Dear design office,

We run restaurants and want a self-driving delivery robot with four open trays. Staff load it, choose the tables on the robot itself, and it drives there and announces the food. We expect to need 3,000 a year.

Each tray carries 10 kg. It needs at least 350 x 420 mm of flat room, for dishes up to 150 mm high, and its surface should lie between 300 and 1,100 mm above the floor. Whatever touches the dishes must lift off without tools for washing.

Our aisles are 700 mm wide. Please stay within 600 x 600 mm on the floor, 1,400 mm in height and 65 kg empty, so that two people can lift it. Floors are hard, with slopes up to 5 degrees and door sills of 10 mm. It should drive at 1.2 m/s and, fully loaded on the level, stop within 0.8 m. A sideways shove of 120 N at 1,150 mm height must not damage it. There must be an emergency stop that doesn't depend on software. Children will be near it, so no finger may reach a wheel through an opening in its sides, and it must notice a slow bump.

One charge has to last 15 hours, and recharging may take 8. Our chargers are for 48 V batteries, deliver 2 A and have two-pin GX16 plugs. We would also like it to charge unattended. Our ceilings already carry infrared position labels, which it should use. It works indoors, but drinks get spilled on it from above. Our staff must be able to change the battery with the robot standing.

The maker is a sheet-metal and plastics firm. It assembles by hand and has no welding line.

Regards,
Restaurant equipment purchasing

**Design reasoning**

**What the restaurant asks of the machine**

The robot weighs 52 kg, so with 40 kg of food it is 92 kg. Its mass then lies about 0.47 m up: (52 x 0.30 + 40 x 0.70) / 92. Three cases govern: the 5 degree slope, the loaded emergency stop, and a 120 N shove at the head.

**1. Six wheels, so that it doesn't pitch forward**

Two driven wheels near the middle let it steer without a steering gear. The simplest layout adds castors at the rear only. It would then tip about the driven axle, 80 mm ahead of the trays' middle. A stop with 97 N at the floor moves the load line forward by 97 / 902 x 470 = 51 mm. Dishes set 70 mm forward use the remaining 29. So two more castors stand in front, and their wheels move the tipping line to 168 mm.

**2. Sprung drive wheels, so that they keep their grip**

Six rigid wheels would rock on uneven tiles and could leave a driven wheel in the air. Each motor therefore rides on a bent S355 channel arm, pivoted 100 mm ahead of the axle. A 3 N/mm damper, compressed 18 mm, gives 54 N; through the arm that is 54 x 145 / 100 = 78 N at the tyre, plus the module's weight. Tyre load is 115 N empty and 132 N laden, with 10 mm of travel each way. The castors are sprung too.

With the pivot ahead, driving forward presses the tyre down, but braking lifts it by 72 / 100 of the brake force. I accept that for better grip uphill.

**3. Hub motors without gears**

The slope needs 92 x 9.81 x (0.087 + 0.02 for rolling) = 97 N, or 4.0 N m a wheel. A 165 mm hub motor rated at 5 N m, 10 peak, gives this directly and turns at 139 rpm at 1.2 m/s. A geared motor would add noise and resist being pushed by hand.

Toe matters, because the wheels would scrub. M6 screws in 6.6 holes, 26 mm apart, could let a pivot bracket turn by 1.3 degrees. A dowel and a diamond pin locate each bracket and each axle saddle instead.

**4. A bolted frame**

With no welding line, three steel plates are stacked on posts and hangers: 4 mm below, a 6 mm chassis plate, and a 6 mm support deck. Folded feet on the deck carry two extruded 6063-T6 channels. Their 8 mm backs take threads directly, and their open sides carry the cables.

For the shove, I take each upright as a cantilever: 60 N x 0.96 m = 58 N m. The foot is 86 wide and 6 thick, and 73 wide at a pair of screw holes, so 58,000 / 437 = 133 MPa there, against S235's yield of 235.

The uprights lean back 10 degrees, which turns the screen up toward standing staff.

**5. Trays that lift off, on one common carrier**

The trays stand plumb while the uprights lean, so the screws sit at a different place on each level. Four different carriers would complicate stock; instead, one carrier has every level's holes. It is an H of 2 mm S355, screwed to standoffs. The lowest is worst: its screws lie 99 mm ahead of the load, which gives 98 x 0.099 / 2 / 0.04 + 98 / 4 = 146 N on the rear M5 of each side.

The tray's ribs drop between the carrier's beams and locate it without fasteners. The beams are 436 long, so an empty tray of about 0.9 kg tips only at 8.9 x 218 / 20 = 97 N on its rear rim, and at somewhat less on the front corners. The trays are 475 long: at 515, their front corners would lead the bumper by 12 mm, whereas now it leads them by 8. Silicone pads hold the dishes.

**6. Seeing, touching and stopping**

A lidar looks through a slot 158 mm up. Steel guards behind the slot's ends keep fingers from the tyres. Two depth cameras look up through the deck for table edges, and a 120 degree camera in the head reads the ceiling labels. A hollow EPDM bumper closes a ribbon switch; it is for slow contact only.

One stop contact opens the drive supply. The other takes the bridges from the controller and brakes through the windings, limited to 5.2 A. The motor gives 5 N m at 6.5 A, so that is 4.0 N m a wheel and 97 N in all.

**7. Power and wiring**

A 48 V, 15 Ah pack of 65 cells holds 720 Wh, enough for 18.9 h at 38 W. One of 12 Ah would last 15.2 h when new, and fall short as it aged. At 2 A the pack charges in 7.5 h, through the GX16 socket or two contacts underneath. It lies low under the chassis plate and slides out between the rear castors.

Head power and the stop loop run up the left upright, network and camera cables up the right. Motor leads have slack for the suspension, and the battery lead passes the plate in a grommet.

**8. Shells meant to keep spills out and open for service**

The base's top is a dish with a snap-in lid, on a foam gasket squeezed from 3 to 2 mm. The rear skirt is the service cover. Small discs on the sides are the widest points and take the scuffs.

**How the pieces are made at 3,000 a year**

- Shells and trays: injection-moulded ABS with draft. Walls are mostly 3 mm; the top shell has 3.8 and the skirt 3.5 for the melt's long way. M4 screws pass 5.2 holes in the top shell and the front skirt, because shrinkage scatters.
- Plates, brackets and guards: laser-cut, then bent where needed. Locating holes are reamed after bending.
- Carriers: 12,000 a year justify a blanking die; they are then bent on the brake.
- Pads, face panel and foam: die-cut.
- Uprights and axle saddles: sawn from extrusions and drilled in jigs.
- Bought: motors, dampers, castors, battery, computer, sensors, screen, switches.

**Order of assembly**

1. Chassis plate with pivot brackets and posts; then drive modules, castors, battery box and battery.
2. Boards, computer, lidar, port panel and guards.
3. Support deck with feet, cameras, then the uprights.
4. Bottom plate with front skirt, discs and bumper; then top shell and rear skirt.
5. Head, upright covers, carriers, trays, pads and lid.

To change the battery, pull off the port cover, take out two screws and the rear skirt, unplug the pack, and take off the strap. With the skirt off, the lid can be pushed up from inside to reach the boards.

**Check against the brief**

- Size: met, 519 x 531 x 1,256 mm. It passes a 700 aisle with 90 mm a side, but needs about 0.74 m to turn on the spot, so it must reverse out.
- Empty mass: met, 52 kg of the 65 allowed. The changes below must share the other 13.
- Tray room: met, 392 mm wide and 424 long at the front notch. Surfaces lie at 366 to 954 mm. The least dish height is about 173 mm, under the head.
- Payload of 10 kg a tray: the screws carry it easily; the carriers' sag is to be tested.
- Choosing tables and announcing: provided for, by a 7 inch touch screen in the head and two loudspeakers in the base.
- Washing without tools: met, as trays and pads only rest in place.
- Speed and slope: met for torque, but standing on a slope is missed. It has no parking brake, so it mustn't be left on a slope. Each driven wheel needs a spring-applied brake, which costs some power, and a hand release, so that staff can still push the robot. With ballast up to 65 kg it must hold 105 x 9.81 x 0.087 = 90 N, or 3.7 N m a wheel; its place beside the hub motor is to be worked out.
- Stop within 0.8 m: to be tested. On the motors alone, 92 x 1.2² / (2 x 97) = 0.68 m, without reaction time. It needs friction of 0.50 laden, which a wet floor may not give, and winding brakes fade at low speed, where the spring-applied ones must take over. Stronger drive springs must add grip; their force is to be worked out. Ballast up to 65 kg would make the stop 105 x 1.2² / (2 x 97) = 0.78 m, so the limit on the braking current must rise with it.
- 10 mm sills: missed from rest; with a run-up to be tested, and weak. Laden front castors need about 2 x 160 x 0.93 = 298 N from rest, while the motors peak at 242. It must arrive with some speed. The castors need larger wheels, which take height and more room to swivel.
- 120 N shove: missed. The foot has a margin of 1.8; the joints are to be tested. Such a shove is near what tips the loaded robot, and the empty one tips at 52 x 9.81 x 0.22 / 1.15 = 98 N at most. A wider stance, of the rear castors too, and low ballast must cure that, within 600 mm and 65 kg; the margin will be small, and how far it leans on its springs is to be tested.
- Emergency stop: met from behind, since its two contacts act without software, but missed from the front. It sits under the head's rear overhang and is hard to reach from there. The head's front needs a second button, with its contacts in series with the first one's. Its room at the head bridge, and a plug that can be reached when the front shell comes off, are to be worked out.
- Fingers: met at the lidar slot, which is guarded, but missed from below, where the tyres stay open. A flexible lip beside each must reach the floor. Only 4 mm lie between tyre and skirt, and 2 at the skirt's lower edge, so how the lip folds over a sill and keeps off the tyre is to be worked out. The castor wheels can be reached too, under the skirt's edge 28 mm up. They need guards that clear their swivelling and the sills, still to be designed.
- Slow bump: missed in part. The front bumper leads the trays' corners by 8 mm and notices it, but nothing senses a bump at the rear, though the robot has to reverse. The rear skirt needs a second bumper with a switch, which leads the trays' rear corners and unplugs when the skirt comes off. Its depth, and its wiring to the driver board, are to be worked out.
- 15 hours: to be tested. Electronics can take 27 W of the 38, and the wheel brakes will add to that. A new pack can spare 720 / 15 - 38 = 10 W for them. One that has aged to 80% still lasts 15.2 h at 38 W, but has nothing left for the brakes. A larger pack is hardly a cure, since 8 h at 2 A fill only 16 Ah. The electronics must save what the brakes take, or packs be replaced sooner; which of the two is to be settled before release.
- Charging: 7.5 h by calculation with the electronics off, which leaves half an hour for the slow end of the charge. Left on, they take up to 27 / 48 = 0.56 A of the 2, and 15 / 1.44 = 10.4 h would miss the 8, so they must sleep meanwhile. The chargers must end at 13 x 4.2 = 54.6 V; we have to ask the buyer whether they do. Unattended docking needs a floor station, which isn't in the model yet, and is then to be tested.
- Ceiling labels: provided for; reading them is to be tested.
- Spills from above: to be tested. The base is open underneath round its wheels.
- Battery change while standing: met, as the pack slides out to the rear.

The model that follows still lacks these changes. Those to stance, brakes, drive springs, rear bumper, stop button, tyre lips and castor guards protect people, and hold up its release.

design.py (build123d, millimetres) builds the pieces and their assembly, and ends with product, the parts list, where each made piece names the folder of its shop programs. Its other words: bodies: what moves as one, the first standing still; joins: how the copies of a body hold; joints: a tree, each at 0 in the pose drawn; holds_by: the pair that keeps a setting, or hand, or load; loose: taken away before the rest moves; flexible: thin and springy; stops: copies that meet at the end of a range; loops: pins that close a linkage; rolls: how it runs on the floor; springs: their two ends; order: each copy with the way it comes from, and how far; show: about six seconds of the product at work; along: threaded on before the wire is fixed; carries: the load of its use; yearly: how many are made in a year; spec: the ratings, loads, sizes and flows of such a product; drives: what moves each axis; tools: tool points with their payload; harnesses: wires and cables with their ends, holds and runs, cut to length. Part 1 of 4:

FILE: design.py
"""Four-tray restaurant delivery robot. +y is forward, +x its right; the origin is on the floor under the middle of the trays."""

import math
from functools import cache

from build123d import *


SIDES = {"left": -1, "right": 1}
WALL, SHELL_WALL, SKIRT_WALL = 3, 3.8, 3.5  # of the shells; top shell and skirt are thicker for the melt's long way
SEAM, CHAMFER = 0.5, 0.5
EDGE_BREAK = 0.3  # on the cut edges of steel that a hand meets
SHELL_HOLE = 5.2  # for M4 in top shell and front skirt, whose shrinkage scatters by 1 across the pattern
EDGE_OUT, EDGE_IN = 16, 10  # blends that run round base, uprights and head
LAP, LAP_REBATE, LAP_TONGUE = 4, 1.45, 1.65  # half lap of head shells and covers: its length, and how deep its two faces lie under the skin
SPIGOT_H, SPIGOT_OUT, SPIGOT_IN, SPIGOT_ROOT = 5, 3.4, 4.8, 6  # top shell and head reach into the covers' ends

# Base. Rows: z, half width, rear y, front y, rear corner radius, front corner radius
FLANK_R, FLANK, REAR_BOW, FRONT_BOW = 850, 10, 8, 18
SKIRT_ROWS = [(20, 249.8, -256, 256, 120, 92), (135, 251.1, -262, 257.5, 111, 92), (250, 252.4, -265, 259, 107, 92)]
SHELL_ROWS = [(130, 252.7, -263.5, 259, 110, 92), (270, 251.4, -252, 256, 107, 90), (410, 250.1, -224, 251, 103, 86)]
DISH_ROWS = [(150, 214.4, -231, 420, 68, 70), (420, 216.8, -233.4, 422.4, 70.4, 72.4)]
DISH_Z, DISH_RISE, DISH_COVE = 217, 2, 50  # its floor rises to the front by DISH_RISE degrees
WAIST = [(320, 195), (178, 195, 90), (82, 252, 110), (-85, 150, 300), (-320, 150)]  # joint of skirt and top shell: y, z, radius
REAR_RIM, REAR_FLARE_Z, REAR_FLARE_R = (-320, 217), 270, 66
FRONT_FLARE_Z, FRONT_FLARE_R, BONNET = 276, 70, 37  # the rims fall to the front by BONNET degrees
LID_PLAN = (194, -210.5, 202, 48, 70)  # the dish's floor is a lid
LID_RIM, LID_RIM_DEEP, LID_RIB_DEEP, LID_RIBS = 2, 6, 12, [(-165, 160), (-110, 172), (-55, 166), (0, 178), (55, 178), (110, 178), (155, 128)]  # depths count from that floor; ribs: y, half length
LID_FEET = [(108, 0), (108, 110)]
LID_HOOKS = {"+X": [(187, 80), (187, -25), (177, -135)], "-X": [(-187, 80), (-187, -25), (-177, -135)], "+Y": [(x, 190) for x in (-112, -22, 22, 112)], "-Y": [(-80, -200), (80, -200)]}  # by the way they face
HOOK_W, HOOK_T, HOOK_BARB, HOOK_PLAY = 16, 1.4, 0.5, 0.25
LEDGE_W, LEDGE_DEEP, LEDGE_WALL, LEDGE_LIP, LEDGE_LIP_DEEP = 7, 8, 2.6, 2.2, 14  # the lid's seat
GASKET_W, GASKET_T = 5, 3  # the lid's rim squeezes it by a third
SKIRT_Z, SKIRT_EDGE, SKIRT_LEDGE = 28, 5, 10
SKIRT_SCREWS = [(230, -28), (222, -92), (210, 176), (24, 236)]
SERVICE_Y, SERVICE_SCREWS, SERVICE_FINS = -170, [(28, 151.5)], [(120, -223)]  # the rear skirt begins where the waist is level; screws: x, z; fins: x, y
SCAN_Z, SCAN_H, SCAN_END = 158, 16, 128  # lidar slot
DIMPLES, DIMPLE_D, DIMPLE_DEEP = [(118, 100)], 18, 1  # round recesses in the nose: x, z
DISC_D, DISC_Z, DISC_X, DISC_WALL = 156, 125, 259.5, 2
DISC_GAP, DISC_HOLE, DISC_SCREWS = 0.8, 3, [(-50, 0), (25, -43), (25, 43)]
BUMPER_Z, BUMPER_H, BUMPER_T, BUMPER_END, BUMPER_RAMP = 42, 32, 9, 118, 22
BUMPER_SKIN, BUMPER_FOOT, BUMPER_RIB, BUMPER_WRAP = 2, 7, 4, 4.5  # its lower foot wraps the skirt's round edge
STUD_D, STUD_BARB, STUD_L, STUDS = 4, 6.4, 6, [(x, 54) for x in (45, 120, 180)]  # they button its upper foot to the skirt: x, z
STRIP_H, STRIP_T, STRIP_END, STRIP_HOLE = 12, 3, 170, 11  # collision strip
PORT_W, PORT_H, PORT_R, PORT_Z, PORT_EDGE = 106, 54, 18, 173, 1.5
PORT_NOTCH, PORT_PLAY, PORT_MAGNET_X = (46, 17, 10), 0.5, 36  # in the shell's edge: half width, top over PORT_Z, radius
EYE_AT, EYE_SLANT, EYE_SLOT = (47, 223), 53, (34, 12)  # deck windows
SHELL_SCREWS, WELL_D = [(143, 165), (178, -58)], 9  # in wells under the lid
SHELL_TONGUES = [(90, -252, 150, 90), (214, -190, 150, -35), (236, -140, 150, 0), (248, 40, 225, 0), (150, 232, 195, 90), (88, 246, 195, 90), (28, 259, 195, 90)]  # x, y, z of the skirt's edge, heading

# Uprights. Stations are measured along the leaning axis, from where it meets the floor
LEAN, MAST_Y, MAST_W = 10, 165, 118
MAST_IN, MAST_JOINT, MAST_OUT = 216, 231, 251
FOOT_SEAM, HEAD_SEAM = 340, 1085
COVER_SCREW_U, COVER_STATIONS = 44, (378, 577, 776, 1055)
CORE_X, CORE_W, CORE_DEEP, CORE_BACK, CORE_LEG = 224, 70, 21, 8, 5
CORE_FROM, CORE_TO, CORE_HOLE_U = 198, 1197, 20
FOOT_STATIONS, BRIDGE_STATIONS = (214, 244), (1163, 1188)
CABLE_STATION, CABLE_HOLE, CABLE_BUSH_D = 229, 24, 22
CORE_DOWELS = [(u, CABLE_STATION) for u in (-24, 24)]  # they aim the upright to 0.8 at the head
SPACER_D, SPACER_L, SPACER_STUD, SPACER_HOLE = 10, 10, 7, 12  # they stay screwed into the cores; the covers grow more with heat

# Head
HEAD_CORNER, HEAD_CROWN = (1239.5, 70), (1262.5, 2000)  # z of the corner, radius
HEAD_CEILING, HEAD_COVE, HEAD_DRAFT = 1130, 36, 0.6
HOOD_ROOT, HOOD_R, HOOD_SLOPE = 1130, 190, 44
HEAD_JOINT = [(-131, 1193, 60), (-166, 1243, 10), (-166, 1400)]  # of the two shells, over the hood's root
FACE_W, FACE_H, FACE_R, FACE_Z, FACE_T, FACE_RECESS = 400, 100, 36, 1192, 1.5, 1
SCREEN_W, SCREEN_H = 154, 86  # active area of a 7 inch panel
DISPLAY = (165, 100, 12)
STOP_Z, STOP_HOLE, STOP_TRAVEL = 1212, 16.5, 4  # IEC 60947-5-1 gives 16.2 for the panel hole; the next stock drill
SKY_Y, SKY_Z, SKY_D = -36, 1253, 34  # label camera's window
COLLAR, COLLAR_SEAT, SKY_GAP = (14, 24, 4), 3, 2.5  # light seal between its lens and its lamp ring: bore, outside, free height; its seat and the lens under the window
BRIDGE_Y, BRIDGE_T, BRIDGE_EAR, BRIDGE_Z, BRIDGE_END_Z, BRIDGE_TOP = -14, 4, 42, 1136, 1180, 1232
FACE_SCREWS, FACE_TAB, FACE_PEGS, FACE_PEG_D = [(135, -36), (165, -36)], (50, 30), [(126, 1218)], 6  # screws under the arch: x, y; pegs: x, z
PEG_HOLE, PEG_SLOT = FACE_PEG_D + 0.4, FACE_PEG_D + 2  # in the bridge: the left peg has a hole, the right one a slot
HOOD_SCREWS, HOOD_STANDOFF, HOOD_STUD = [(194, 1156), (104, 1150)], 80, (4.2, 10)
DISPLAY_BRACKET_SCREWS, HEAD_WINDOW = [(68, 1162), (68, 1216)], (110, 34, 1177)

# Trays
TRAY_L, TRAY_W, TRAY_Z, TRAY_PITCH, TRAYS = 475, 426, 362, 196, 4  # the bumper leads their front corners by 8
TRAY_LIP, TRAY_RIM, TRAY_FLARE = 11, 29, 12
TRAY_REAR_R, TRAY_FRONT_R, NOTCH_W, NOTCH_DEEP = 28, 66, 130, 32
TRAY_RIB_Y, TRAY_RIB_H = (-195, -150, -105, -52, 52, 105, 145, 180), 10
PAD_T = 1
CARRIER_T, CARRIER_X, CARRIER_L, CARRIER_LEDGE, CARRIER_RAIL = 2, CORE_X - SPACER_L - 0.2, 436, 30, 23  # it takes nearly 100 N on a rim to tip an empty tray
CARRIER_BEAM, CARRIER_LIP, CARRIER_SCREW_Z, CARRIER_TOE = 100, 12, 12, 32

# Chassis; lists of (x, y) give the right side, and are mirrored
BOTTOM_Z, BOTTOM_T = SKIRT_Z + WALL, 4
CHASSIS_Z, CHASSIS_T = 100, 6
CHASSIS_ROW = (0, 243, -251, 249, 106, 85)
CHASSIS_TOP = CHASSIS_Z + CHASSIS_T
POST_D, POST_L, POST_THREAD, POSTS = 16, 75, 16, [(165, 145), (214, -26)]
HANGERS = [(220, -52), (202, 196), (102, -230)]
DOWEL_D, DOWEL_L, DOWEL_SLIP = 4, 10, 4.03  # ISO 2338 m6, pressed into an H7 hole; the other piece slips over it
DIAMOND_D, DIAMOND_H, DIAMOND_LAND, DIAMOND_ANGLE = 3.98, 4, 0.8, 60  # head of the second pin of each pair: the holes' distance may be 0.12 out either way
DIAMOND_SHANK = 4.02  # 4 r6, tight in every H7 hole, so that the pin can't turn
DECK_Z, DECK_T, DECK_X, DECK_Y = CHASSIS_TOP + POST_L, 6, 226, (-72, 178)
DECK_TOP = DECK_Z + DECK_T
FOOT_T, FOOT_SCREWS = 6, [(x, y) for x in (187, 203) for y in (96, 160)]
FOOT_DOWELS = [(195, 108), (195, 148)]
BATTERY, BATTERY_Y, BATTERY_PLAY, BATTERY_PAD = (140, 260, 58), -66, 1.5, 4  # it slides out to the rear, between the castors
BATTERY_REAR, BATTERY_HOLE = BATTERY_Y - BATTERY[1] / 2, (-76, -218)
BOX_T, BOX_FLANGE, BOX_SCREWS = 1.5, 19, [(84, BATTERY_Y + y) for y in (-95, 95)]
BOX_FLOOR = CHASSIS_Z - BATTERY_PLAY - BATTERY[2] - BOX_T
STRAP_T, STRAP_H, STRAP_Z, CLINCH_HOLE = 2, 20, 58, 5.4  # the hole takes an M4 clinch nut
PANEL_Y, PANEL_T, PANEL_SCREWS, PANEL_PITCH = -238, 2, [(40, -221)], 30
INLET_HOLE, SWITCH_CUT = 16.2, (19.2, 13)  # GX16 socket and KCD1 rocker switch
EYE_BRACKET_T, EYE_BRACKET_W, EYE_BRACKET_SCREWS, DEPTH_CAMERA, DEPTH_SCREW_PITCH = 2, 36, [(0, -70), (0, -102)], (32, 14, 8), 24
EYE_TILT, EYE_LENS, EYE_NOSE = 35, (8, 28), (4, 10)  # each lens looks along its flat window; together they cover 170 degrees, and ahead from 17 degrees up
EYE_BACK, EYE_SUNK = 5, 3  # the lens's tip from the middle of its window
WINDOW_T, PANE_T, PANE_PROUD, PANE_ROOT_R = 1.5, 1.2, 0.5, 0.6
SPEAKERS = [(195, -87)]
SOUND_SLOT, SOUND_SLOTS = (40, 4), [(SPEAKERS[0][0] - 26 + 8 * k, SPEAKERS[0][1] + 32) for k in range(5)]  # in the bottom plate
RESISTOR_AT, RESISTOR, RESISTOR_L, RESISTOR_PITCH, RESISTOR_EAR = (127, -12), (14, 49, 15), 72, (21.4, 39.7), 2.4  # brake resistor in the usual 50 W case
GUARD, GUARD_Z = [(246.8, 118), (246.8, 146), (240, 172), (188, 172)], (140, 172)  # wheel guard, from above
GUARD_SCREWS = [(197, 182), (217, 182)]
LIDAR_Y, LIDAR_D, LIDAR_EARS = 188, 70, [(32, -32), (41, -2)]  # a driver reaches them with the lid off
DOCK_Y, DOCK_BLOCK, DOCK_PITCH = 104, (64, 50), 80
GROMMET_HOLE, GROMMETS = 35, [(-42, 97), (42, 97), (-116, -48), BATTERY_HOLE]  # for the leads of motors, dock block and battery

# Drive modules, about the middle of the arm. Each wheel trails behind its pivot, and its coil-over presses it to the floor with 115 N empty and 132 N laden.
# The body rides on these two springs and on the four sprung castors, so that all six wheels keep to an uneven floor.
AXLE_Y, WHEEL_D, WHEEL_W, TRACK = 80, 165, 45, 440  # 6.5 inch hub motor
AXLE_Z = WHEEL_D / 2
AXLE_D, AXLE_FLAT, AXLE_END = 16, 7, 74
ARM_X, ARM_W, ARM_T, ARM_Z, ARM_TOP, ARM_ENDS = 165, 40, 3, 46, 72, (22, 195)
PIVOT_Y, PIVOT_Z, PIVOT_R, PIVOT_D, BUSH_D = 180, 72, 14, 10, 12
FORK_T, FORK_W, FORK_PITCH = 4, 50.8, 26  # 0.8 of end play for the two bent pieces
FORK_DOWELS, SADDLE_DOWELS, SADDLE_DOWEL_DEEP = [(-11, 16), (11, -16)], [(0, -19), (0, 19)], 9  # they hold the toe to 0.12 degrees
PIN_D, PIN_L, PIN_HEAD, PIN_GROOVE = 9.95, 56, (14, 2), (8, 1.05, FORK_W + 0.6)  # head: d, height; groove: d, width, from the head
SADDLE_W, SADDLE_L, SADDLE_LEAD, CLAMP_T, CLAMP_GAP, CLAMP_HOLE, CLAMP_PITCH = 28, 48, 0.5, 10, 1, 6.6, (14, 32)
AXLE_SEAT = TRACK / 2 - ARM_X - SADDLE_W / 2  # from the wheel's middle to the saddle, against which the motor's collar bears
AXLE_GROOVE, AXLE_CLIP = (12, 1.35, AXLE_SEAT + SADDLE_W + 0.3), (23, 1.3)  # DIN 6799 groove behind the saddle: d, width, from the wheel's middle; its clip
DAMPER_Y, DAMPER_Z, DAMPER_L, DAMPER_STROKE = 35, 62, 100, 14.5
SWING = 5.7  # degrees each way: 10 mm at the tyre

# Sprung swivel castors, about the middle of the top plate, with x ahead. The wheel trails on a link, which a polyurethane spring presses down
CASTORS, CASTOR_BAY = {"front": (80, 186), "rear": (148, -168)}, 118  # places on the right side, and the circle that each sweeps
CASTOR_D, CASTOR_TREAD, CASTOR_HIGH, CASTOR_TRAIL, CASTOR_HUB, CASTOR_BOLT = 75, 25, 100, 18, 28, 8
CASTOR_PLATE, CASTOR_PITCH, CASTOR_HOLE, CASTOR_T, RACE_D, RACE_H = (77, 67), (61.5, 51.5), 8.2, 2.5, 50, 9
CASTOR_AXLE, CROWN_Z = (-CASTOR_TRAIL, CASTOR_D / 2 - CASTOR_HIGH), -CASTOR_T - RACE_H
LINK_PIVOT, LINK_STOP, LINK_STOP_D, LINK_SWING = (38, -40.5), 16, 6, (-7, 1.5)  # the stop pin lies under the pivot; the wheel rises 7 and drops 1.5
LINK_W, CUSHION, CUSHION_X = CASTOR_HUB + 2 * CASTOR_T, (6.5, 16, 22), 21  # the spring: bore, outside, fitted length
CUSHION_Z = CROWN_Z - CASTOR_T - CUSHION[2]

# Loudspeaker
SPEAKER_W = 52  # frame's width, both ways
SPEAKER_DEEP = 32  # depth behind the flange
SPEAKER_CUT = 48  # cut-out
SPEAKER_PITCH = 42  # between the screw holes, both ways
SPEAKER_HOLE = 3.4  # screw hole
SPEAKER_TRAY = 18  # basket depth
SPEAKER_MAG = 40  # magnet diameter
SPEAKER_MAG_T = 8  # magnet thickness
SPEAKER_MAG_ID = 20  # magnet's hole
SPEAKER_PLATE = 3  # thickness of each steel plate at the magnet

# GX16 charging inlet
INLET_RING = 2  # pins on the circle
INLET_MID = 0  # pins in the middle, 0 or 1
INLET_PC = 7.6  # pins' circle
INLET_PIND = 2  # pin diameter
INLET_THREAD = 16  # thread, pitch 1 mm
INLET_FRONT = 11.5  # from the panel's back to the front end
INLET_FLANGE = 19  # flange diameter
INLET_FT = 2.5  # flange thickness
INLET_REAR = 16  # diameter behind the flange
INLET_BACK = 7.5  # from the panel's back to the insert's end
INLET_CUP = 4.5  # length of the solder cups
INLET_L = 23.5  # length overall
INLET_INSIDE = 13.2  # bore for the plug
INLET_NUT = 18  # nut across flats
INLET_NUTT = 2  # nut thickness

# Boards: length, width, middle
BOARD_T, BOARD_MARGIN, BOARD_CORNER, BOARD_SPAN, STANDOFF = 1.6, 5, 3, 150, 8
BOARD_Z = CHASSIS_TOP + STANDOFF
DRIVER_BOARD = (170, 100, (0, 0))
POWER_BOARD = (140, 90, (-80, -146))
INERTIAL_BOARD = (40, 36, (0, 96))
COMPUTER = (140, 90, (80, -146))
HEAD_BOARD = (70, 50, (-128, 1186))
DRIVER_PLUGS = {"J1": (-57, -42), "J2": (-34, -42), "J3": (44, -42), "J4": (-41.5, 43), "J5": (-63, 44), "J6": (38.5, 43), "J7": (63, 44), "J8": (-12, 44), "J9": (16, 44), "J10": (77, -26)}
POWER_PLUGS = {"J1": (30, -36), "J2": (62, -18), "J3": (51, -35), "J4": (-10, 36), "J5": (35, 36), "J6": (56, 25), "J7": (61, 4), "J8": (-40, 37)}
INERTIAL_PLUGS = {"J1": (0, -11)}
HEAD_PLUGS = {"J1": (-26, 0), "J2": (22, -7), "J3": (22, 7), "J4": (0, 16)}

# Sockets: width, depth across, and how far the plug goes in
PLUGS = {"JST XH 2": (7.3, 5.7, 5), "JST XH 3": (9.8, 5.7, 5), "JST XH 4": (12.3, 5.7, 5), "JST PH 2": (5.8, 4.5, 4.5), "JST PH 3": (7.8, 4.5, 4.5), "JST PH 4": (9.8, 4.5, 4.5), "JST GH 4": (6.2, 4.2, 3),
         "XT60": (15.5, 8.2, 8), "USB-A": (13, 6, 12), "USB-C": (9, 3.4, 6.5), "RJ45": (11.7, 6.6, 13)}
COMPUTER_SOCKETS = {"power": ("JST XH 3", -58, -4), "can": ("JST PH 3", -58, 18), "lidar": ("JST XH 4", -46, 36), "left eye": ("JST GH 4", -28, 36),
                    "right eye": ("JST GH 4", -12, 36), "net": ("RJ45", 22, 18), "usb": ("USB-A", 46, 18), "sound": ("JST PH 4", 52, 37)}
DISPLAY_SOCKETS = {"power": ("JST XH 2", -36, -8), "net": ("RJ45", 34, -8)}


def sin(degrees):
    return math.sin(math.radians(degrees))


def cos(degrees):
    return math.cos(math.radians(degrees))


def tan(degrees):
    return math.tan(math.radians(degrees))


def both(points):
    return [(side * x, y) for side in SIDES.values() for x, y in points]


def grid(width, length, middle=(0, 0)):
    return [(middle[0] + i * width / 2, middle[1] + j * length / 2) for i in (-1, 1) for j in (-1, 1)]


def board_holes(length, width, middle=(0, 0)):
    """One in each corner; a long board has a fifth between its front plugs."""
    return grid(length - 2 * BOARD_MARGIN, width - 2 * BOARD_MARGIN, middle) + [(middle[0], middle[1] + width / 2 - BOARD_MARGIN)] * (length > BOARD_SPAN)


def mast_y(z, edge=0):
    """y of the upright's axis at height z, or of its front (1) or rear (-1) edge."""
    return MAST_Y - z * tan(LEAN) + edge * MAST_W / 2 / cos(LEAN)


def on_mast(u, station):
    """y and z of the point that lies u ahead of the upright's axis."""
    return MAST_Y + u * cos(LEAN) - station * sin(LEAN), u * sin(LEAN) + station * cos(LEAN)


def ceiling_z(y):
    """The underside of the head's arch, which has draft."""
    return HEAD_CEILING + (y - mast_y(HEAD_SEAM)) * tan(HEAD_DRAFT)


def skirt_x(z):
    (z0, x0, *_), (z1, x1, *_) = SKIRT_ROWS[:2]
    return x0 + (x1 - x0) * (z - z0) / (z1 - z0)


UP, DOWN, AHEAD, BACK, RIGHT, LEFT = (0, 0, 1), (0, 0, -1), (0, 1, 0), (0, -1, 0), (1, 0, 0), (-1, 0, 0)
ON = (Align.CENTER, Align.CENTER, Align.MIN)
UNDER = (Align.CENTER, Align.CENTER, Align.MAX)
MAST = Pos(0, MAST_Y, 0) * Rot(LEAN, 0, 0)
MASTS = [MAST * Rot(0, 0, 180), MAST]
DISH = Pos(0, 0, DISH_Z) * Rot(DISH_RISE, 0, 0)
FACE = Plane((0, mast_y(FACE_Z, 1), FACE_Z), (1, 0, 0), (0, -cos(LEAN), -sin(LEAN)))  # z points into the head
BRIDGE = Plane.XZ.offset(BRIDGE_T - BRIDGE_Y)  # its rear face
STOP = Plane((0, mast_y(HOOD_ROOT, -1) - (STOP_Z - HOOD_ROOT) / tan(HOOD_SLOPE), STOP_Z), (1, 0, 0), (0, -sin(HOOD_SLOPE), -cos(HOOD_SLOPE)))
PANEL = Plane((0, PANEL_Y, PORT_Z), (1, 0, 0), (0, -1, 0))
STRAP = Plane.XZ.offset(-BATTERY_REAR)
DISC_SEAT = Plane((skirt_x(0), 0, 0), (0, 1, 0), (100, 0, skirt_x(0) - skirt_x(100)))  # the skirt's right side
FACE_TAB_Z = ceiling_z(BRIDGE_Y - 2 * BRIDGE_T) + WALL
HOOD_SEAT = BRIDGE_Y - BRIDGE_T - HOOD_STANDOFF
EYE_Z = DISH_Z + EYE_AT[1] * tan(DISH_RISE)
EYES = [Pos(side * EYE_AT[0], EYE_AT[1], EYE_Z) * Rot(DISH_RISE, 0, 0) * Rot(0, 0, -side * EYE_SLANT) for side in SIDES.values()]
EYE_AIMS = [Pos(side * EYE_AT[0], EYE_AT[1]) * Rot(0, 0, side * (90 - EYE_SLANT)) for side in SIDES.values()]  # y runs along the window
EYE_SEAT = Pos(0, -EYE_BACK, EYE_Z - EYE_SUNK) * Rot(-EYE_TILT, 0, 0) * Pos(0, 0, -EYE_LENS[1])
EYE_SEATS = [aim * EYE_SEAT for aim in EYE_AIMS]
EYE_FOOT_SCREWS = [tuple((aim * Pos(x, y)).position)[:2] for aim in EYE_AIMS for x, y in EYE_BRACKET_SCREWS]
TRAY_LEVELS = [TRAY_Z + k * TRAY_PITCH for k in range(TRAYS)]
TRAY_STATIONS = [(z + CARRIER_SCREW_Z) / cos(LEAN) for z in TRAY_LEVELS]
SPARE_STATION = sum(TRAY_STATIONS) / TRAYS  # the middle tray of three
CORE_COLUMNS = (-CORE_HOLE_U, CORE_HOLE_U)
COVER_SCREWS = [(u, s) for s in COVER_STATIONS for u in (-COVER_SCREW_U, COVER_SCREW_U)]
CARRIER_HOLES = [(u, s) for s in (*TRAY_STATIONS, SPARE_STATION) for u in CORE_COLUMNS]
BRIDGE_HOLES = [(0, s) for s in BRIDGE_STATIONS]
FOOT_HOLES = [(u, s) for s in FOOT_STATIONS for u in CORE_COLUMNS]
CASTOR_SCREWS = [p for c in both(CASTORS.values()) for p in grid(*CASTOR_PITCH, c)]
STRAP_SCREWS = both([(BOX_SCREWS[0][0], STRAP_Z)])
CHASSIS_DOWELS = [(side * ARM_X + x, PIVOT_Y + y) for side in SIDES.values() for x, y in FORK_DOWELS]
ARM_DOWELS = [(x, AXLE_Y + y) for x, y in SADDLE_DOWELS]
PIVOT_SCREWS = both([(ARM_X, PIVOT_Y + k * FORK_PITCH / 2) for k in (-1, 1)])
DAMPER_SCREWS = both([(ARM_X, DAMPER_Y + k * FORK_PITCH / 2) for k in (-1, 1)])
SPEAKER_SCREWS = [p for c in both(SPEAKERS) for p in grid(SPEAKER_PITCH, SPEAKER_PITCH, c)]
LIDAR_SCREWS = [(x, LIDAR_Y + y) for x, y in LIDAR_EARS]
BOARD_SCREWS = [p for b in (DRIVER_BOARD, POWER_BOARD, INERTIAL_BOARD, COMPUTER) for p in board_holes(*b)] + both(LIDAR_SCREWS)
RESISTOR_SCREWS = grid(*RESISTOR_PITCH, RESISTOR_AT)[1:3]
DOCK_SCREWS = both([(DOCK_PITCH / 2, DOCK_Y)])
DEPTH_SCREWS = [seat * Pos(k * DEPTH_SCREW_PITCH / 2, 0, -EYE_BRACKET_T) for seat in EYE_SEATS for k in (-1, 1)]
DISPLAY_HOLES = [(v, WALL + 8) for v in (-25, 25)]  # up the face, and behind it
DISPLAY_SCREWS = [tuple(FACE.from_local_coords((0, *p)))[1:] for p in DISPLAY_HOLES]
SKY_SCREWS = both([(27, 1218)])

# Tapped holes by thread size
CHASSIS_TAPS = {6: CASTOR_SCREWS + PIVOT_SCREWS + both(HANGERS), 5: both(BOX_SCREWS), 4: both(PANEL_SCREWS + GUARD_SCREWS), 3: BOARD_SCREWS + SPEAKER_SCREWS + RESISTOR_SCREWS}
BOTTOM_TAPS = {4: both(SKIRT_SCREWS) + DOCK_SCREWS}
DECK_TAPS = {6: both(FOOT_SCREWS) + DAMPER_SCREWS, 4: EYE_FOOT_SCREWS + both(SHELL_SCREWS)}
CORE_TAPS = {6: FOOT_HOLES, 5: CARRIER_HOLES + BRIDGE_HOLES}
BRIDGE_TAPS = {4: both(DISPLAY_BRACKET_SCREWS), 3: board_holes(*HEAD_BOARD) + SKY_SCREWS}
CLAMP_TAPS = {6: grid(*CLAMP_PITCH)}


# ---------------------------------------------------------------- outlines and features


def outline(corners, inset=0):
    """A face through corners (u, v, radius), counter-clockwise, set in all round by inset."""
    points, bends = [Vector(*c[:2]) for c in corners], []
    for k, corner in enumerate(corners):
        into, out = (points[k] - points[k - 1]).normalized(), (points[(k + 1) % len(points)] - points[k]).normalized()
        turn, left = math.atan2(into.cross(out).Z, into.dot(out)), Vector(-into.Y - out.Y, into.X + out.X).normalized()
        tip = points[k] + left * (inset / math.cos(turn / 2))
        r = corner[2] - math.copysign(1, turn) * inset if len(corner) > 2 else 0
        reach = r * abs(math.tan(turn / 2))
        bends.append((tip - into * reach, tip + left * math.copysign(r / math.cos(turn / 2) - r, turn), tip + out * reach) if r > 0 else (tip,))
    edges = []
    for k, bend in enumerate(bends):
        edges += [Edge.make_line(bends[k - 1][-1], bend[0])] + ([Edge.make_three_point_arc(*bend)] if len(bend) > 1 else [])
    return Face(Wire(edges))


def symmetric(corners):
    """The corners of the right half, then those of the left."""
    return [*corners, *[(-c[0], *c[1:]) for c in reversed(corners) if c[0]]]


def folded(path, t):
    """The section of sheet t thick that lies left of path, bent at an inner radius of t."""
    points = [Vector(*p) for p in path]
    ways = [(b - a).normalized() for a, b in zip(points, points[1:])]
    near, far = [], []
    for point, into, out in zip(points, [ways[0], *ways], [*ways, ways[-1]]):
        turn = into.cross(out).Z
        other = point + Vector(-into.Y - out.Y, into.X + out.X) * (t / (1 + into.dot(out)))
        near.append((point.X, point.Y, 2 * t if turn > 0 else t)[: 3 if abs(turn) > 0.01 else 2])
        far.append((other.X, other.Y, t if turn > 0 else 2 * t)[: 3 if abs(turn) > 0.01 else 2])
    return outline(near + far[::-1])


def plan(z, half, rear, front, rear_r, front_r, inset=0):
    """The base from above at height z: straight sides, and bowed ends of tangent arcs."""
    ends = []
    for way, reach, arcs in ((1, front, [(front_r, 0, 90 - FRONT_BOW)]), (-1, -rear, [(FLANK_R, 0, FLANK), (rear_r, FLANK, 90 - REAR_BOW)])):
        arcs, last = [(r - inset, a, b) for r, a, b in arcs], arcs[-1][2]
        bow = (half - inset - sum(r * (cos(a) - cos(b)) for r, a, b in arcs)) / cos(last)
        start = Vector(way * (half - inset), way * (reach - inset - sum(r * (sin(b) - sin(a)) for r, a, b in [*arcs, (bow, last, 90)])), z)
        ends.append([])
        for r, a, b in [*arcs, (bow, last, 180 - last), *[(r, 180 - b, 180 - a) for r, a, b in reversed(arcs)]]:
            middle, end = (start + Vector(cos(t) - cos(a), sin(t) - sin(a)) * way * r for t in ((a + b) / 2, b))
            ends[-1].append(Edge.make_three_point_arc(start, middle, end))
            start = end
    nose, tail = ends
    return Wire([*nose, Edge.make_line(nose[-1] @ 1, tail[0] @ 0), *tail, Edge.make_line(tail[-1] @ 1, nose[0] @ 0)])


def across(corners, inset=0):
    """A side outline, drawn through the whole width."""
    return Solid.extrude(Plane.YZ.offset(-400) * outline(corners, inset), (800, 0, 0))


def room(x=(-400, 400), y=(-400, 400), z=(-100, 1400)):
    return Solid.make_box(x[1] - x[0], y[1] - y[0], z[1] - z[0], Plane((x[0], y[0], z[0])))


def blended(shape, radius, above):
    """The solid with all sharp edges over a height rounded."""
    solid, sides = shape.solid(), {}
    for face in solid.faces():
        for edge in face.edges():
            sides.setdefault(edge, []).append(face.normal_at(edge.center()))
    return solid.fillet(radius, [e for e, n in sides.items() if n[0].get_angle(n[-1]) > 3 and e.center().Z > above])


def peg(at, way, d, length, draft=0.7):
    """A boss or core pin that is d across at its start, and widens by its draft."""
    return Solid.make_cone(d / 2, d / 2 + length * tan(draft), length, Plane(at, z_dir=way))


def rib(plane, length, tip, height, draft=0.6):
    """A rib along the plane's x, its tip on the plane and its root height above."""
    grow = 2 * height * tan(draft)
    return Solid.make_loft([Wire.make_rect(length, tip, plane), Wire.make_rect(length + grow, tip + grow, plane.offset(height))], True)


def holes(sizes):
    """Round faces for {diameter: [(u, v), ...]}."""
    return [Face(Wire.make_circle(d / 2, Plane((u, v, 0)))) for d, points in sizes.items() for u, v in points]


def turned(*profile):
    """A solid of revolution about z through (r, z), counter-clockwise."""
    return Solid.revolve(Plane.XZ * outline(profile), 360, Axis.Z)


def bores(mouths, way, d, depth):
    """Reamed holes, each with a lead-in at its mouth."""
    return [Plane(at, z_dir=way) * turned((0, 0), (d / 2 + CHAMFER, 0), (d / 2, CHAMFER), (d / 2, depth), (0, depth)) for at in mouths]


def level(points, z):
    return [(x, y, z) for x, y in points]


# ---------------------------------------------------------------- the skin, each body set in by a wall


def below_waist(inset=0):
    return across([(-400, -100), (400, -100), (400, WAIST[0][1]), *WAIST[1:-1], (-400, WAIST[-1][1])], inset)


def below_shell_edge(inset):
    """The wheel arches stop short of the dish."""
    return below_waist(inset) - room(x=(-CORE_X, CORE_X), z=(WAIST[0][1] + 6, 300))


@cache
def skirt_flanks(inset):
    return Solid.make_loft([plan(*row, inset) for row in SKIRT_ROWS])


@cache
def skirt_body(inset):
    tub = (skirt_flanks(inset) - room(z=(0, SKIRT_Z + min(inset, WALL)))).solid()
    return tub.fillet(SKIRT_EDGE - inset, tub.faces().sort_by(Axis.Z)[0].edges())


@cache
def shell_flanks(inset):
    return Solid.make_loft([plan(*row, inset) for row in SHELL_ROWS])


@cache
def dish_room(inset):
    under_floor = across([(-500, 100), (500, 100), *[(y, DISH_Z + y * tan(DISH_RISE)) for y in (500, -500)]], inset)
    dish = (Solid.make_loft([plan(*row, -inset) for row in DISH_ROWS], True) - under_floor).solid()
    return dish.fillet(DISH_COVE + inset, dish.faces().sort_by(Axis.Z)[0].edges())


@cache
def shell_body(inset):
    """The white top of the base: a dish whose side rims flow up into the uprights."""
    nose = (320, FRONT_FLARE_Z - (320 - mast_y(FRONT_FLARE_Z, 1)) * tan(BONNET))
    side = [(-320, 100), (320, 100), nose, (mast_y(FRONT_FLARE_Z, 1), FRONT_FLARE_Z, FRONT_FLARE_R), (mast_y(400, 1), 400, 30),
            (mast_y(400, -1), 400, 30), (mast_y(REAR_FLARE_Z, -1), REAR_FLARE_Z, REAR_FLARE_R), REAR_RIM]
    return blended(blended(shell_flanks(inset) & across(side, inset), EDGE_OUT - inset, 140) - dish_room(inset), EDGE_IN - inset, 140)


def under_dish(top, bottom=100):
    """The layer between two depths under the dish's floor."""
    return DISH * room(z=(-bottom, -top))


@cache
def lid_wall(inset, draft=1):
    """The lid's outline as a solid that widens upward by its draft."""
    return Solid.make_loft([plan(z, *LID_PLAN, inset + (DISH_Z - z) * tan(draft)) for z in (DISH_Z - 50, DISH_Z + 50)], True)


def hood_line(top):
    """The head's rear outline from the top down: it sweeps back from the uprights."""
    return [(mast_y(HOOD_ROOT, -1) - (top - HOOD_ROOT) / tan(HOOD_SLOPE), top), (mast_y(HOOD_ROOT, -1), HOOD_ROOT, HOOD_R), (mast_y(950, -1), 950)]


@cache
def head_body(inset):
    """The arch that joins the uprights; it thickens to the rear by its draft."""
    def drafted(corners, way):
        rings = [Plane.XZ.offset(-y) * outline(symmetric(corners), way * (inset + (y - mast_y(HEAD_SEAM)) * tan(HEAD_DRAFT))) for y in (100, -300)]
        return Solid.make_loft([ring.outer_wire() for ring in rings], True)

    arch = drafted([(MAST_OUT, 900), (MAST_OUT, *HEAD_CORNER), (0, *HEAD_CROWN)], 1)
    opening = drafted([(MAST_IN, 900), (MAST_IN, HEAD_CEILING, HEAD_COVE)], -1)
    side = across([(mast_y(950, 1), 950), (mast_y(1290, 1), 1290), *hood_line(1290)], inset)
    return blended(blended(arch & side, EDGE_OUT - inset, 960) - opening, EDGE_IN - inset, 960)


def behind_head_joint(inset=0):
    """The rear shell ends where the blend round the hood does."""
    return across([(-400, 900), (mast_y(900, -1) + EDGE_OUT + 1, 900), (mast_y(1136, -1) + EDGE_OUT + 1, 1136, 200), *HEAD_JOINT, (-400, 1400)], inset)


def mast_half(face_x, radius, inset=0, draft=1):
    """The section of an upright from its joint to one face; its room runs on past the joint."""
    way = math.copysign(1, face_x - MAST_JOINT)
    half = [MAST_W / 2 + 20 * tan(draft), MAST_W / 2 - abs(face_x - MAST_JOINT) * tan(draft)]
    x = MAST_JOINT - way * 20
    section = outline([(x, -way * half[0]), (face_x, -way * half[1], radius), (face_x, way * half[1], radius), (x, way * half[0])], inset)
    return Solid.extrude(Pos(0, 0, FOOT_SEAM - 100) * section, (0, 0, HEAD_SEAM - FOOT_SEAM + 200))


def spigot_tube(seam, way, rows):
    """An upright's section, lofted through rows of (distance past the seam, inset). Going up, its rear side stands plumb, to draw."""
    def ring(along, inset):
        rear, front = max(along, 0) * tan(LEAN) * (way > 0) - MAST_W / 2, MAST_W / 2
        return Pos(0, 0, seam + way * along) * outline([(MAST_IN, rear, EDGE_IN), (MAST_OUT, rear, EDGE_OUT), (MAST_OUT, front, EDGE_OUT), (MAST_IN, front, EDGE_IN)], inset)

    return Solid.make_loft([ring(*row).outer_wire() for row in rows], True)


def spigots(body, seam, way):
    """The lips with which a shell reaches up (1) or down (-1) into the covers of both uprights."""
    grow = SPIGOT_H * tan(1)
    lip = spigot_tube(seam, way, [(0, SPIGOT_OUT), (SPIGOT_H, SPIGOT_OUT + grow)])
    bore = spigot_tube(seam, way, [(-SPIGOT_ROOT, 1), (-1, SPIGOT_IN - grow), (0, SPIGOT_IN), (SPIGOT_H, SPIGOT_IN + grow)])
    root = room(x=(0, 400), z=sorted((seam, seam - way * SPIGOT_ROOT)))
    return [(body & mast * root) + mast * lip - mast * bore for mast in MASTS]


def spigot_cores(seam, way):
    return [mast * spigot_tube(seam, way, [(along, SPIGOT_IN - SEAM) for along in (-1, 0, SPIGOT_H - 0.3)]) for mast in MASTS]


def tray_plan(inset):
    end = TRAY_L / 2 + TRAY_FLARE * (1 - TRAY_LIP / TRAY_RIM)
    return outline(symmetric([(TRAY_W / 2, -end, TRAY_REAR_R), (TRAY_W / 2, end, TRAY_FRONT_R), (NOTCH_W / 2 + 13, end, 32), (NOTCH_W / 2 - 16, end - NOTCH_DEEP, 16)]), inset)


@cache
def tray_body(inset):
    pan = Solid.make_loft([(Pos(0, 0, z) * tray_plan(inset + TRAY_FLARE * (1 - z / TRAY_RIM))).outer_wire() for z in (inset, TRAY_RIM + 4)], True)
    return pan.fillet(5 - inset, pan.faces().sort_by(Axis.Z)[0].edges())


def below_tray_rim(inset=0):
    return across([(-400, -100), (400, -100), (400, TRAY_LIP), (202, TRAY_LIP, 30), (145, TRAY_RIM, 200), (-175, TRAY_RIM - 3, 120), (-220, TRAY_LIP, 30), (-400, TRAY_LIP)], inset)


# ---------------------------------------------------------------- mouldings


def port_opening():
    return Solid.extrude(PANEL.offset(10) * outline(symmetric([(PORT_NOTCH[0], -PORT_H / 2), PORT_NOTCH])), (0, -100, 0))


def lid_seat():
    """A wall down from the dish, a ledge for the gasket, and a lip that the lid's hooks catch under. Screw wells on ears stand on the support deck, as the cameras do."""
    tub = (lid_wall(-LEDGE_WALL) - under_dish(LEDGE_DEEP + SHELL_WALL)).solid()
    tub = tub.fillet(WALL, tub.faces().sort_by(Axis.Z)[0].edges()) - dish_room(WALL / 2)
    lip = lid_wall(LEDGE_W - LEDGE_LIP, 0.6) & under_dish(LEDGE_DEEP + 1, LEDGE_LIP_DEEP)
    ledge = tub + lip - (lid_wall(0) - under_dish(LEDGE_DEEP)) - lid_wall(LEDGE_W, -0.6)
    cups = [peg((x, y, DECK_TOP), UP, WELL_D + more, 40) & under_dish(LEDGE_DEEP, deep) for x, y in both(SHELL_SCREWS) for more, deep in ((4, 100), (13, LEDGE_DEEP + SHELL_WALL))]
    return ledge + cups - shell_wells()


def shell_tongue(x, y, waist, heading):
    """A rib that reaches down inside the skirt, lines it up and backs it against a knock."""
    tongue = rib(Plane((x, y, waist - 7), (cos(heading), sin(heading), 0), (0, 0, 1)), 26, 1.2, 110, 0.5) & shell_body(WALL / 2)
    return tongue - (room(z=(0, waist + 4)) - skirt_flanks(SKIRT_WALL + 0.3))


def shell_wells():
    return [peg((x, y, DECK_TOP + WALL), UP, WELL_D, 40) + peg((x, y, DECK_TOP), UP, SHELL_HOLE, 5) for x, y in both(SHELL_SCREWS)]


def make_top_shell():
    with BuildPart() as shell:
        add(shell_body(0))
        add(shell_body(SHELL_WALL), mode=Mode.SUBTRACT)
        add(below_shell_edge(-SEAM), mode=Mode.SUBTRACT)
        add(MAST * room(z=(FOOT_SEAM, 600)), mode=Mode.SUBTRACT)
        add(port_opening(), mode=Mode.SUBTRACT)
        for eye in EYES:
            with BuildSketch(Plane(eye)):
                SlotOverall(*EYE_SLOT)
            extrude(amount=8, dir=(0, 0, 1), both=True, mode=Mode.SUBTRACT)
            with BuildSketch(Plane(eye).offset(-SHELL_WALL - CHAMFER)):  # a lead-in underneath clears the window's round root
                SlotOverall(*(size + 4 * CHAMFER for size in EYE_SLOT))
            extrude(amount=3 * CHAMFER, taper=45, mode=Mode.SUBTRACT)
        add(lid_wall(0), mode=Mode.SUBTRACT)
        add([lid_seat(), *spigots(shell_body(WALL / 2), FOOT_SEAM, 1)])
        add([shell_tongue(*place) for place in symmetric(SHELL_TONGUES)])
    return shell.part


def along_ledge(x, y, section, width):
    """A section (outward of the ledge's edge, up from the dish's floor), drawn along that edge where it is nearest to x, y; its ends have draft."""
    edge = plan(0, *LID_PLAN, LEDGE_W - (LEDGE_LIP_DEEP - y * tan(DISH_RISE)) * tan(0.6))
    at, up = edge.closest_points((x, y, 0))[0], Vector(UP)
    way = edge.tangent_at(at)
    along = way + up * way.Y * tan(DISH_RISE)
    start = Plane(at + up * (DISH_Z + at.Y * tan(DISH_RISE)) - along * width, way.cross(up), -way)
    return Solid.extrude(start * outline(section), along * 2 * width) & rib(Plane(at + up * DECK_TOP, way, UP), width, 400, 60)


def lid_hook(x, y):
    """It goes in over 15 degrees, and lets go over 45 at some 30 N."""
    back, neck, catch = -HOOK_PLAY - HOOK_T, -HOOK_PLAY - 0.1, -LEDGE_LIP_DEEP
    section = [(back - 0.3, 8), (back, catch - 4.5), (neck, catch - 4.5), (HOOK_BARB, catch - 1.3), (HOOK_BARB, catch - HOOK_BARB - HOOK_PLAY), (neck, catch + 0.1),
               (-HOOK_PLAY, -LID_RIM_DEEP - 1.2), (0.2, -LID_RIM_DEEP - 0.8), (0.4, 8)]
    return along_ledge(x, y, section, HOOK_W)


def make_deck_lid():
    """With the rear skirt off it is pushed up from inside, and frees boards, computer, lidar, cameras and the top shell's screws."""
    inside = dish_room(WALL / 2)
    with BuildPart() as lid:
        add(lid_wall(SEAM))
        add([dish_room(0), lid_wall(SEAM + LID_RIM, -0.6) - dish_room(WALL), under_dish(LID_RIM_DEEP)], mode=Mode.SUBTRACT)
        for y, half in LID_RIBS:
            add(rib(Plane((0, y, DISH_Z + y * tan(DISH_RISE) - LID_RIB_DEEP)), 2 * half, 1.6, 20) - inside)
        for x, y in both(LID_FEET):  # under a load they come down on the support deck
            add(rib(Plane((x, y, DECK_TOP + SEAM), AHEAD, UP), 20, 1.3, 50) - inside)
        add([lid_hook(*at) - inside for row in LID_HOOKS.values() for at in row])
    return lid.part


def make_lid_gasket():
    with BuildPart() as gasket:
        add(lid_wall(SEAM) & under_dish(LEDGE_DEEP - GASKET_T, LEDGE_DEEP))
        add(lid_wall(SEAM + GASKET_W), mode=Mode.SUBTRACT)
    return gasket.part


def skirt_wall(way):
    """The part ahead of (1) or behind (-1) the joint."""
    wall = (skirt_body(0) - skirt_body(SKIRT_WALL)) & below_waist()
    return wall.split(Plane((0, SERVICE_Y + way * SEAM / 2, 0), z_dir=(0, way, 0)))


def skirt_moulding():
    """The front skirt, before it is drilled."""
    with BuildPart() as skirt:
        add(skirt_wall(1))
        with BuildSketch(Plane.XY.offset(SKIRT_Z - 1)):  # a ledge with lugs lies under the bottom plate
            add(Face(plan(0, *SKIRT_ROWS[0][1:], SKIRT_LEDGE)))
            with Locations((0, AXLE_Y)):
                RectangleRounded(TRACK + WHEEL_W + 4, WHEEL_D - 10, 3)
            for x, y in both(SKIRT_SCREWS):
                with Locations((x, y)):
                    SlotCenterPoint(Vector(x, y).normalized() * 15, (0, 0), 18, mode=Mode.SUBTRACT)
            add(holes({SHELL_HOLE: both(SKIRT_SCREWS), CASTOR_BAY: both([CASTORS["front"]])}))
        extrude(amount=WALL + 2, mode=Mode.SUBTRACT)
        add([scan_slot(), *dimples(), *stud_holes()], mode=Mode.SUBTRACT)
    return skirt.part


def dimples():
    return [peg((x, SKIRT_ROWS[0][3] - 20, z), AHEAD, DIMPLE_D, 80) - skirt_flanks(DIMPLE_DEEP) for x, z in both(DIMPLES)]


@cache
def stud_seats():
    """Where the bumper's studs come through the skirt's inner face."""
    return [skirt_flanks(SKIRT_WALL).find_intersection_points(Axis((x, 400, z), BACK))[0][0] for x, z in both(STUDS)]


def stud_holes():
    return [peg(at - Vector(AHEAD), AHEAD, STUD_D, 80) for at in stud_seats()]


def scan_slot():
    rise = (400 - SCAN_END) * tan(0.5)
    return across([(SCAN_END, SCAN_Z - SCAN_H / 2 + 1, 4), (400, SCAN_Z - SCAN_H / 2 + 1 - rise), (400, SCAN_Z + SCAN_H / 2 - 1 + rise), (SCAN_END, SCAN_Z + SCAN_H / 2 - 1, 4)])


def service_wells():
    return [peg((x, PANEL_Y - WALL, z), BACK, 8.6, 40) + peg((x, PANEL_Y, z), BACK, 4.5, 5) for x, z in both(SERVICE_SCREWS)]


def make_rear_skirt():
    """The service cover: with the two screws behind the port cover out, it draws straight back and frees fuse, plugs and battery."""
    gap = CHASSIS_Z - BOTTOM_Z - BOTTOM_T
    with BuildPart() as skirt:
        add(skirt_wall(-1))
        add(skirt_flanks(SKIRT_EDGE - 0.5), mode=Mode.SUBTRACT)
        for x, y in both(SERVICE_FINS):  # they slide in between bottom plate and chassis plate
            add(rib(Plane((x, y, CHASSIS_Z - gap / 2), UP, BACK), gap - 1.2, 1.5, 40) & skirt_flanks(WALL / 2))
        for x, z in both(SERVICE_SCREWS):  # screw wells on gussets reach to the port panel
            add((peg((x, PANEL_Y, z), BACK, 13, 40) + rib(Plane((x, PANEL_Y - 6, z - 14), UP, BACK), 18, 1.5, 40)) & skirt_flanks(1))
        add(service_wells(), mode=Mode.SUBTRACT)
    return skirt.part


def make_front_skirt():
    with BuildPart() as skirt:
        add(skirt_moulding())
        with BuildSketch(Plane.YZ):
            add(holes({DISC_HOLE: [(AXLE_Y + y, DISC_Z + z) for y, z in DISC_SCREWS]}))
        extrude(amount=DISC_X, both=True, mode=Mode.SUBTRACT)
        with Locations(Plane((0, 0, BUMPER_Z), z_dir=(0, 1, 0))):
            Hole(STRIP_HOLE / 2)  # for the collision strip's lead
    return skirt.part


def disc_body(inset):
    """A flat crown inside a raised ring, about the x axis."""
    r = DISC_D / 2
    half = [(r + 0.8, 240), (r, DISC_X, 5.5), (r - 11, DISC_X, 8), (r - 15, DISC_X - 0.9, 8), (0, DISC_X - 0.1, 1500)]
    section = outline(symmetric(half), inset) & Face.make_rect(200, 600, Plane((100, 0, 0)))
    return Pos(0, AXLE_Y, DISC_Z) * Rot(0, 0, -90) * Solid.revolve(section.face(), 360, Axis.Y)

@cache
def make_right_disc():
    with BuildPart() as disc:
        add(disc_body(0))
        add(disc_body(DISC_WALL), mode=Mode.SUBTRACT)
        split(bisect_by=DISC_SEAT.offset(DISC_GAP))
        for y, z in DISC_SCREWS:
            add(peg((248, AXLE_Y + y, DISC_Z + z), (1, 0, 0), 5.2, 9.6))
            add(peg((248, AXLE_Y + y, DISC_Z + z), (1, 0, 0), 2.05, 9.2, -0.5), mode=Mode.SUBTRACT)
        split(bisect_by=DISC_SEAT)
        add(scan_slot(), mode=Mode.SUBTRACT)
    return disc.part


def make_left_disc():
    with BuildPart() as disc:
        add(make_right_disc())
        mirror(about=Plane.YZ, mode=Mode.REPLACE)
    return disc.part


def bumper_band(proud, high):
    """A band round the skirt, with a D section."""
    band = (skirt_flanks(-proud) & room(z=(BUMPER_Z - high / 2, BUMPER_Z + high / 2))).solid()
    return band.fillet(proud - 0.5, band.faces().sort_by(Axis.Z)[0].edges() + band.faces().sort_by(Axis.Z)[-1].edges())


def bumper_hollow(grow=0):
    """It runs out at both ends, so that the core draws straight back."""
    half = skirt_x(0) + grow
    return bumper_band(BUMPER_T - BUMPER_SKIN + grow, BUMPER_H - 2 * (BUMPER_FOOT - grow)) & room(x=(-half, half), y=(0, 400))


def make_bumper():
    """A closed D of 50 Shore A, bonded by both feet, and 7 ahead of the shells: some 40 N flex its skin, and its rib closes the collision strip."""
    side = skirt_x(BUMPER_Z)
    with BuildPart() as bumper:
        add(bumper_band(BUMPER_T, BUMPER_H))
        with BuildSketch():  # the ends ramp down to the skirt
            add(outline(symmetric([(side + BUMPER_SKIN, BUMPER_END), (side + 2 * BUMPER_T - BUMPER_SKIN, BUMPER_END + 2 * BUMPER_RAMP), (side + 2 * BUMPER_T, 400)])))
        extrude(amount=100, mode=Mode.INTERSECT)
        add([skirt_body(0), skirt_flanks(BUMPER_WRAP)], mode=Mode.SUBTRACT)
        for at in stud_seats():
            add(peg(at - Vector(AHEAD), AHEAD, STUD_D, SKIRT_WALL + 3))
            add(Solid.make_cone(STUD_BARB / 2, STUD_D / 2 - 0.6, STUD_L + 1, Plane(at + Vector(AHEAD), z_dir=BACK)) & skirt_flanks(SKIRT_WALL))
        ridge = room(z=(BUMPER_Z - BUMPER_RIB / 2, BUMPER_Z + BUMPER_RIB / 2)) - skirt_flanks(-STRIP_T - 0.1)
        add(bumper_hollow() - ridge, mode=Mode.SUBTRACT)
    return bumper.part


def make_port_cover():
    inset = PORT_PLAY + 0.8
    end, top, key = PORT_NOTCH[0] - inset, PORT_Z + PORT_NOTCH[1] - inset, WAIST[-1][1] + inset
    with BuildPart() as cover:
        with BuildSketch(PANEL):
            RectangleRounded(PORT_W, PORT_H, PORT_R)
        extrude(amount=40, taper=1)
        add(shell_flanks(-0.3), mode=Mode.SUBTRACT)
        for side in SIDES.values():  # two posts carry the magnets, and ribs at the top and both ends centre it in the notch
            at = (side * PORT_MAGNET_X, PANEL_Y, PORT_Z)
            add(peg(at, BACK, 11, 35))
            add([peg(at, BACK, 8.15, 3, -0.5), peg(at, BACK, 7, 22, -0.7)], mode=Mode.SUBTRACT)
            add(rib(Plane((side * 26, PANEL_Y - 15, top), RIGHT, BACK), 12, 1.4, 20))
            add(rib(Plane((side * end, PANEL_Y - 15, PORT_Z - 12), UP, BACK), 12, 1.4, 20))
        add(rib(Plane((0, PANEL_Y - 5, key), RIGHT, BACK), 24, 1.2, 30))  # the key rests over the skirt's edge; upside down it stands on the shell
        add(shell_flanks(-WALL), mode=Mode.INTERSECT)
        fillet(cover.faces().sort_by(Axis.Y)[0].edges(), PORT_EDGE)
    return cover.part


def make_outer_cover():
    with BuildPart() as cover:
        add(mast_half(MAST_OUT, EDGE_OUT))
        add(mast_half(MAST_OUT, EDGE_OUT, WALL), mode=Mode.SUBTRACT)
        add(room(x=(MAST_JOINT, 400), z=(FOOT_SEAM + SEAM, HEAD_SEAM - SEAM)), mode=Mode.INTERSECT)
        add(mast_half(MAST_OUT, EDGE_OUT, LAP_REBATE) & room(x=(0, MAST_JOINT + LAP)), mode=Mode.SUBTRACT)
        inside = mast_half(MAST_OUT, EDGE_OUT, WALL / 2)
        for u, s in COVER_SCREWS:
            add(peg((CORE_X + 2, u, s), (1, 0, 0), 7, 30) & inside)
            add(peg((CORE_X + 2, u, s), (1, 0, 0), 2.8, 20, -0.5), mode=Mode.SUBTRACT)
            add(rib(Plane((CORE_X + CORE_DEEP, math.copysign(CORE_W / 2 - 3, u), s), (0, 0, 1), (1, 0, 0)), 40, 1.8, 4))  # bears on the core's leg
    return cover.part


def cover_wells():
    return [peg((CORE_X - 1, u, s), (-1, 0, 0), 7.6, 10) + peg((CORE_X + 2, u, s), (-1, 0, 0), 3.9, 5) for u, s in COVER_SCREWS]


def make_inner_cover():
    with BuildPart() as cover:
        add(mast_half(MAST_IN, EDGE_IN) & room(x=(0, MAST_JOINT - 0.2)))
        add(mast_half(MAST_OUT, EDGE_OUT, LAP_TONGUE) & room(x=(MAST_JOINT - 1, MAST_JOINT + LAP - SEAM)))  # a tongue into the outer cover
        add(mast_half(MAST_IN, EDGE_IN, WALL), mode=Mode.SUBTRACT)
        add(room(z=(FOOT_SEAM + SEAM, HEAD_SEAM - SEAM)), mode=Mode.INTERSECT)
        for s in COVER_STATIONS:  # ribs bear on the core's back
            add(rib(Plane((CORE_X, 0, s + 12), (0, 1, 0), (-1, 0, 0)), CORE_W, 1.6, CORE_X - MAST_IN - 1))
        for u, s in COVER_SCREWS:  # screw wells
            add(peg((CORE_X + 2, u, s), (-1, 0, 0), 12, CORE_X - MAST_IN))
        add(cover_wells(), mode=Mode.SUBTRACT)
        with BuildSketch(Plane.YZ.offset(MAST_IN)):
            add(holes({SPACER_HOLE: CARRIER_HOLES}))
        extrude(amount=WALL, mode=Mode.SUBTRACT)
    return cover.part


def face_outline(inset=0):
    return outline(symmetric([(FACE_W / 2, -FACE_H / 2, FACE_R - 12), (FACE_W / 2, FACE_H / 2 - 11, FACE_R), (0, FACE_H / 2 + 5.5, 1600)]), inset)


def head_wall(inset=0):
    return head_body(inset) - head_body(WALL) - MAST * room(z=(800, HEAD_SEAM))


@cache
def head_shell():
    return head_wall() + spigots(head_body(LAP_TONGUE), HEAD_SEAM, -1)


def sky_seat(height):
    return peg((0, SKY_Y, SKY_Z), (0, 0, 1), SKY_D + 6.4, height) + peg((0, SKY_Y, SKY_Z - 5), (0, 0, 1), SKY_D, 6)


def brow_moulding():
    with BuildPart() as shell:
        add(head_shell())
        add([behind_head_joint(-SEAM / 2), head_body(LAP_REBATE) & behind_head_joint(-LAP)], mode=Mode.SUBTRACT)
        with BuildSketch(FACE):  # a recess for the face panel
            add(face_outline(-0.3))
        extrude(amount=FACE_RECESS, both=True, mode=Mode.SUBTRACT)
        with BuildSketch(FACE):
            Rectangle(SCREEN_W + 1, SCREEN_H + 2)
        extrude(amount=WALL + 1, dir=(0, -1, 0), mode=Mode.SUBTRACT)
        add(sky_seat(6), mode=Mode.SUBTRACT)
        for x, z in both(FACE_PEGS):  # pointed pegs find their holes in the bridge
            r = FACE_PEG_D / 2
            add(Plane((x, BRIDGE_Y - 2 * BRIDGE_T, z), z_dir=AHEAD) * turned((r - 1.6, 0), (r - 0.8, 0), (r, 2), (r + 0.5, 50), (r - 2.1, 50)) & head_body(WALL - 0.5))
    return shell.part


def make_head_front():
    """Four screws under the arch hold it, and it comes off with the face panel on."""
    with BuildPart() as shell:
        add(brow_moulding())
        with BuildSketch(Plane.XY.offset(HEAD_CEILING - 1)):
            add(holes({4.5: both(FACE_SCREWS)}))
        extrude(amount=WALL + 2, mode=Mode.SUBTRACT)
    return shell.part


@cache
def hood_moulding():
    with BuildPart() as shell:
        add(head_shell())
        add(behind_head_joint(SEAM / 2), mode=Mode.INTERSECT)
        add((head_wall(LAP_TONGUE) & behind_head_joint(SEAM - LAP)) - behind_head_joint(SEAM))  # a tongue under the front shell's edge, all along the joint
        for x, z in both(HOOD_SCREWS):  # the standoffs cut their threads in these bosses and stay there
            add(peg((x, HOOD_SEAT, z), (0, -1, 0), 8.4, 50, 0.5) & head_body(WALL / 2))
            add(peg((x, HOOD_SEAT, z), (0, -1, 0), 3.5, 40, -0.5) & head_body(WALL), mode=Mode.SUBTRACT)
    return shell.part


def make_head_rear():
    with BuildPart() as shell:
        add(hood_moulding())
        with BuildSketch(STOP):
            Circle(STOP_HOLE / 2)
        extrude(amount=-WALL - 1, mode=Mode.SUBTRACT)
    return shell.part


def make_tray():
    with BuildPart() as tray:
        add(tray_body(0))
        add(tray_body(WALL), mode=Mode.SUBTRACT)
        add(below_tray_rim(), mode=Mode.INTERSECT)
        for y in TRAY_RIB_Y:  # the ribs drop between the carrier's beams, and locate the tray
            add(rib(Plane((0, y, -TRAY_RIB_H)), 2 * (CARRIER_X - CARRIER_LEDGE - 1), 1.6, TRAY_RIB_H + 1))
    return tray.part


def pane(inset):
    with BuildPart(mode=Mode.PRIVATE) as cap:
        with BuildSketch():
            SlotOverall(*(size - 0.3 - 2 * inset for size in EYE_SLOT))
        extrude(amount=PANE_T + SHELL_WALL + PANE_PROUD - inset, taper=1)
        fillet(cap.faces().sort_by(Axis.Z)[-1].edges(), PANE_PROUD)
    return cap.part
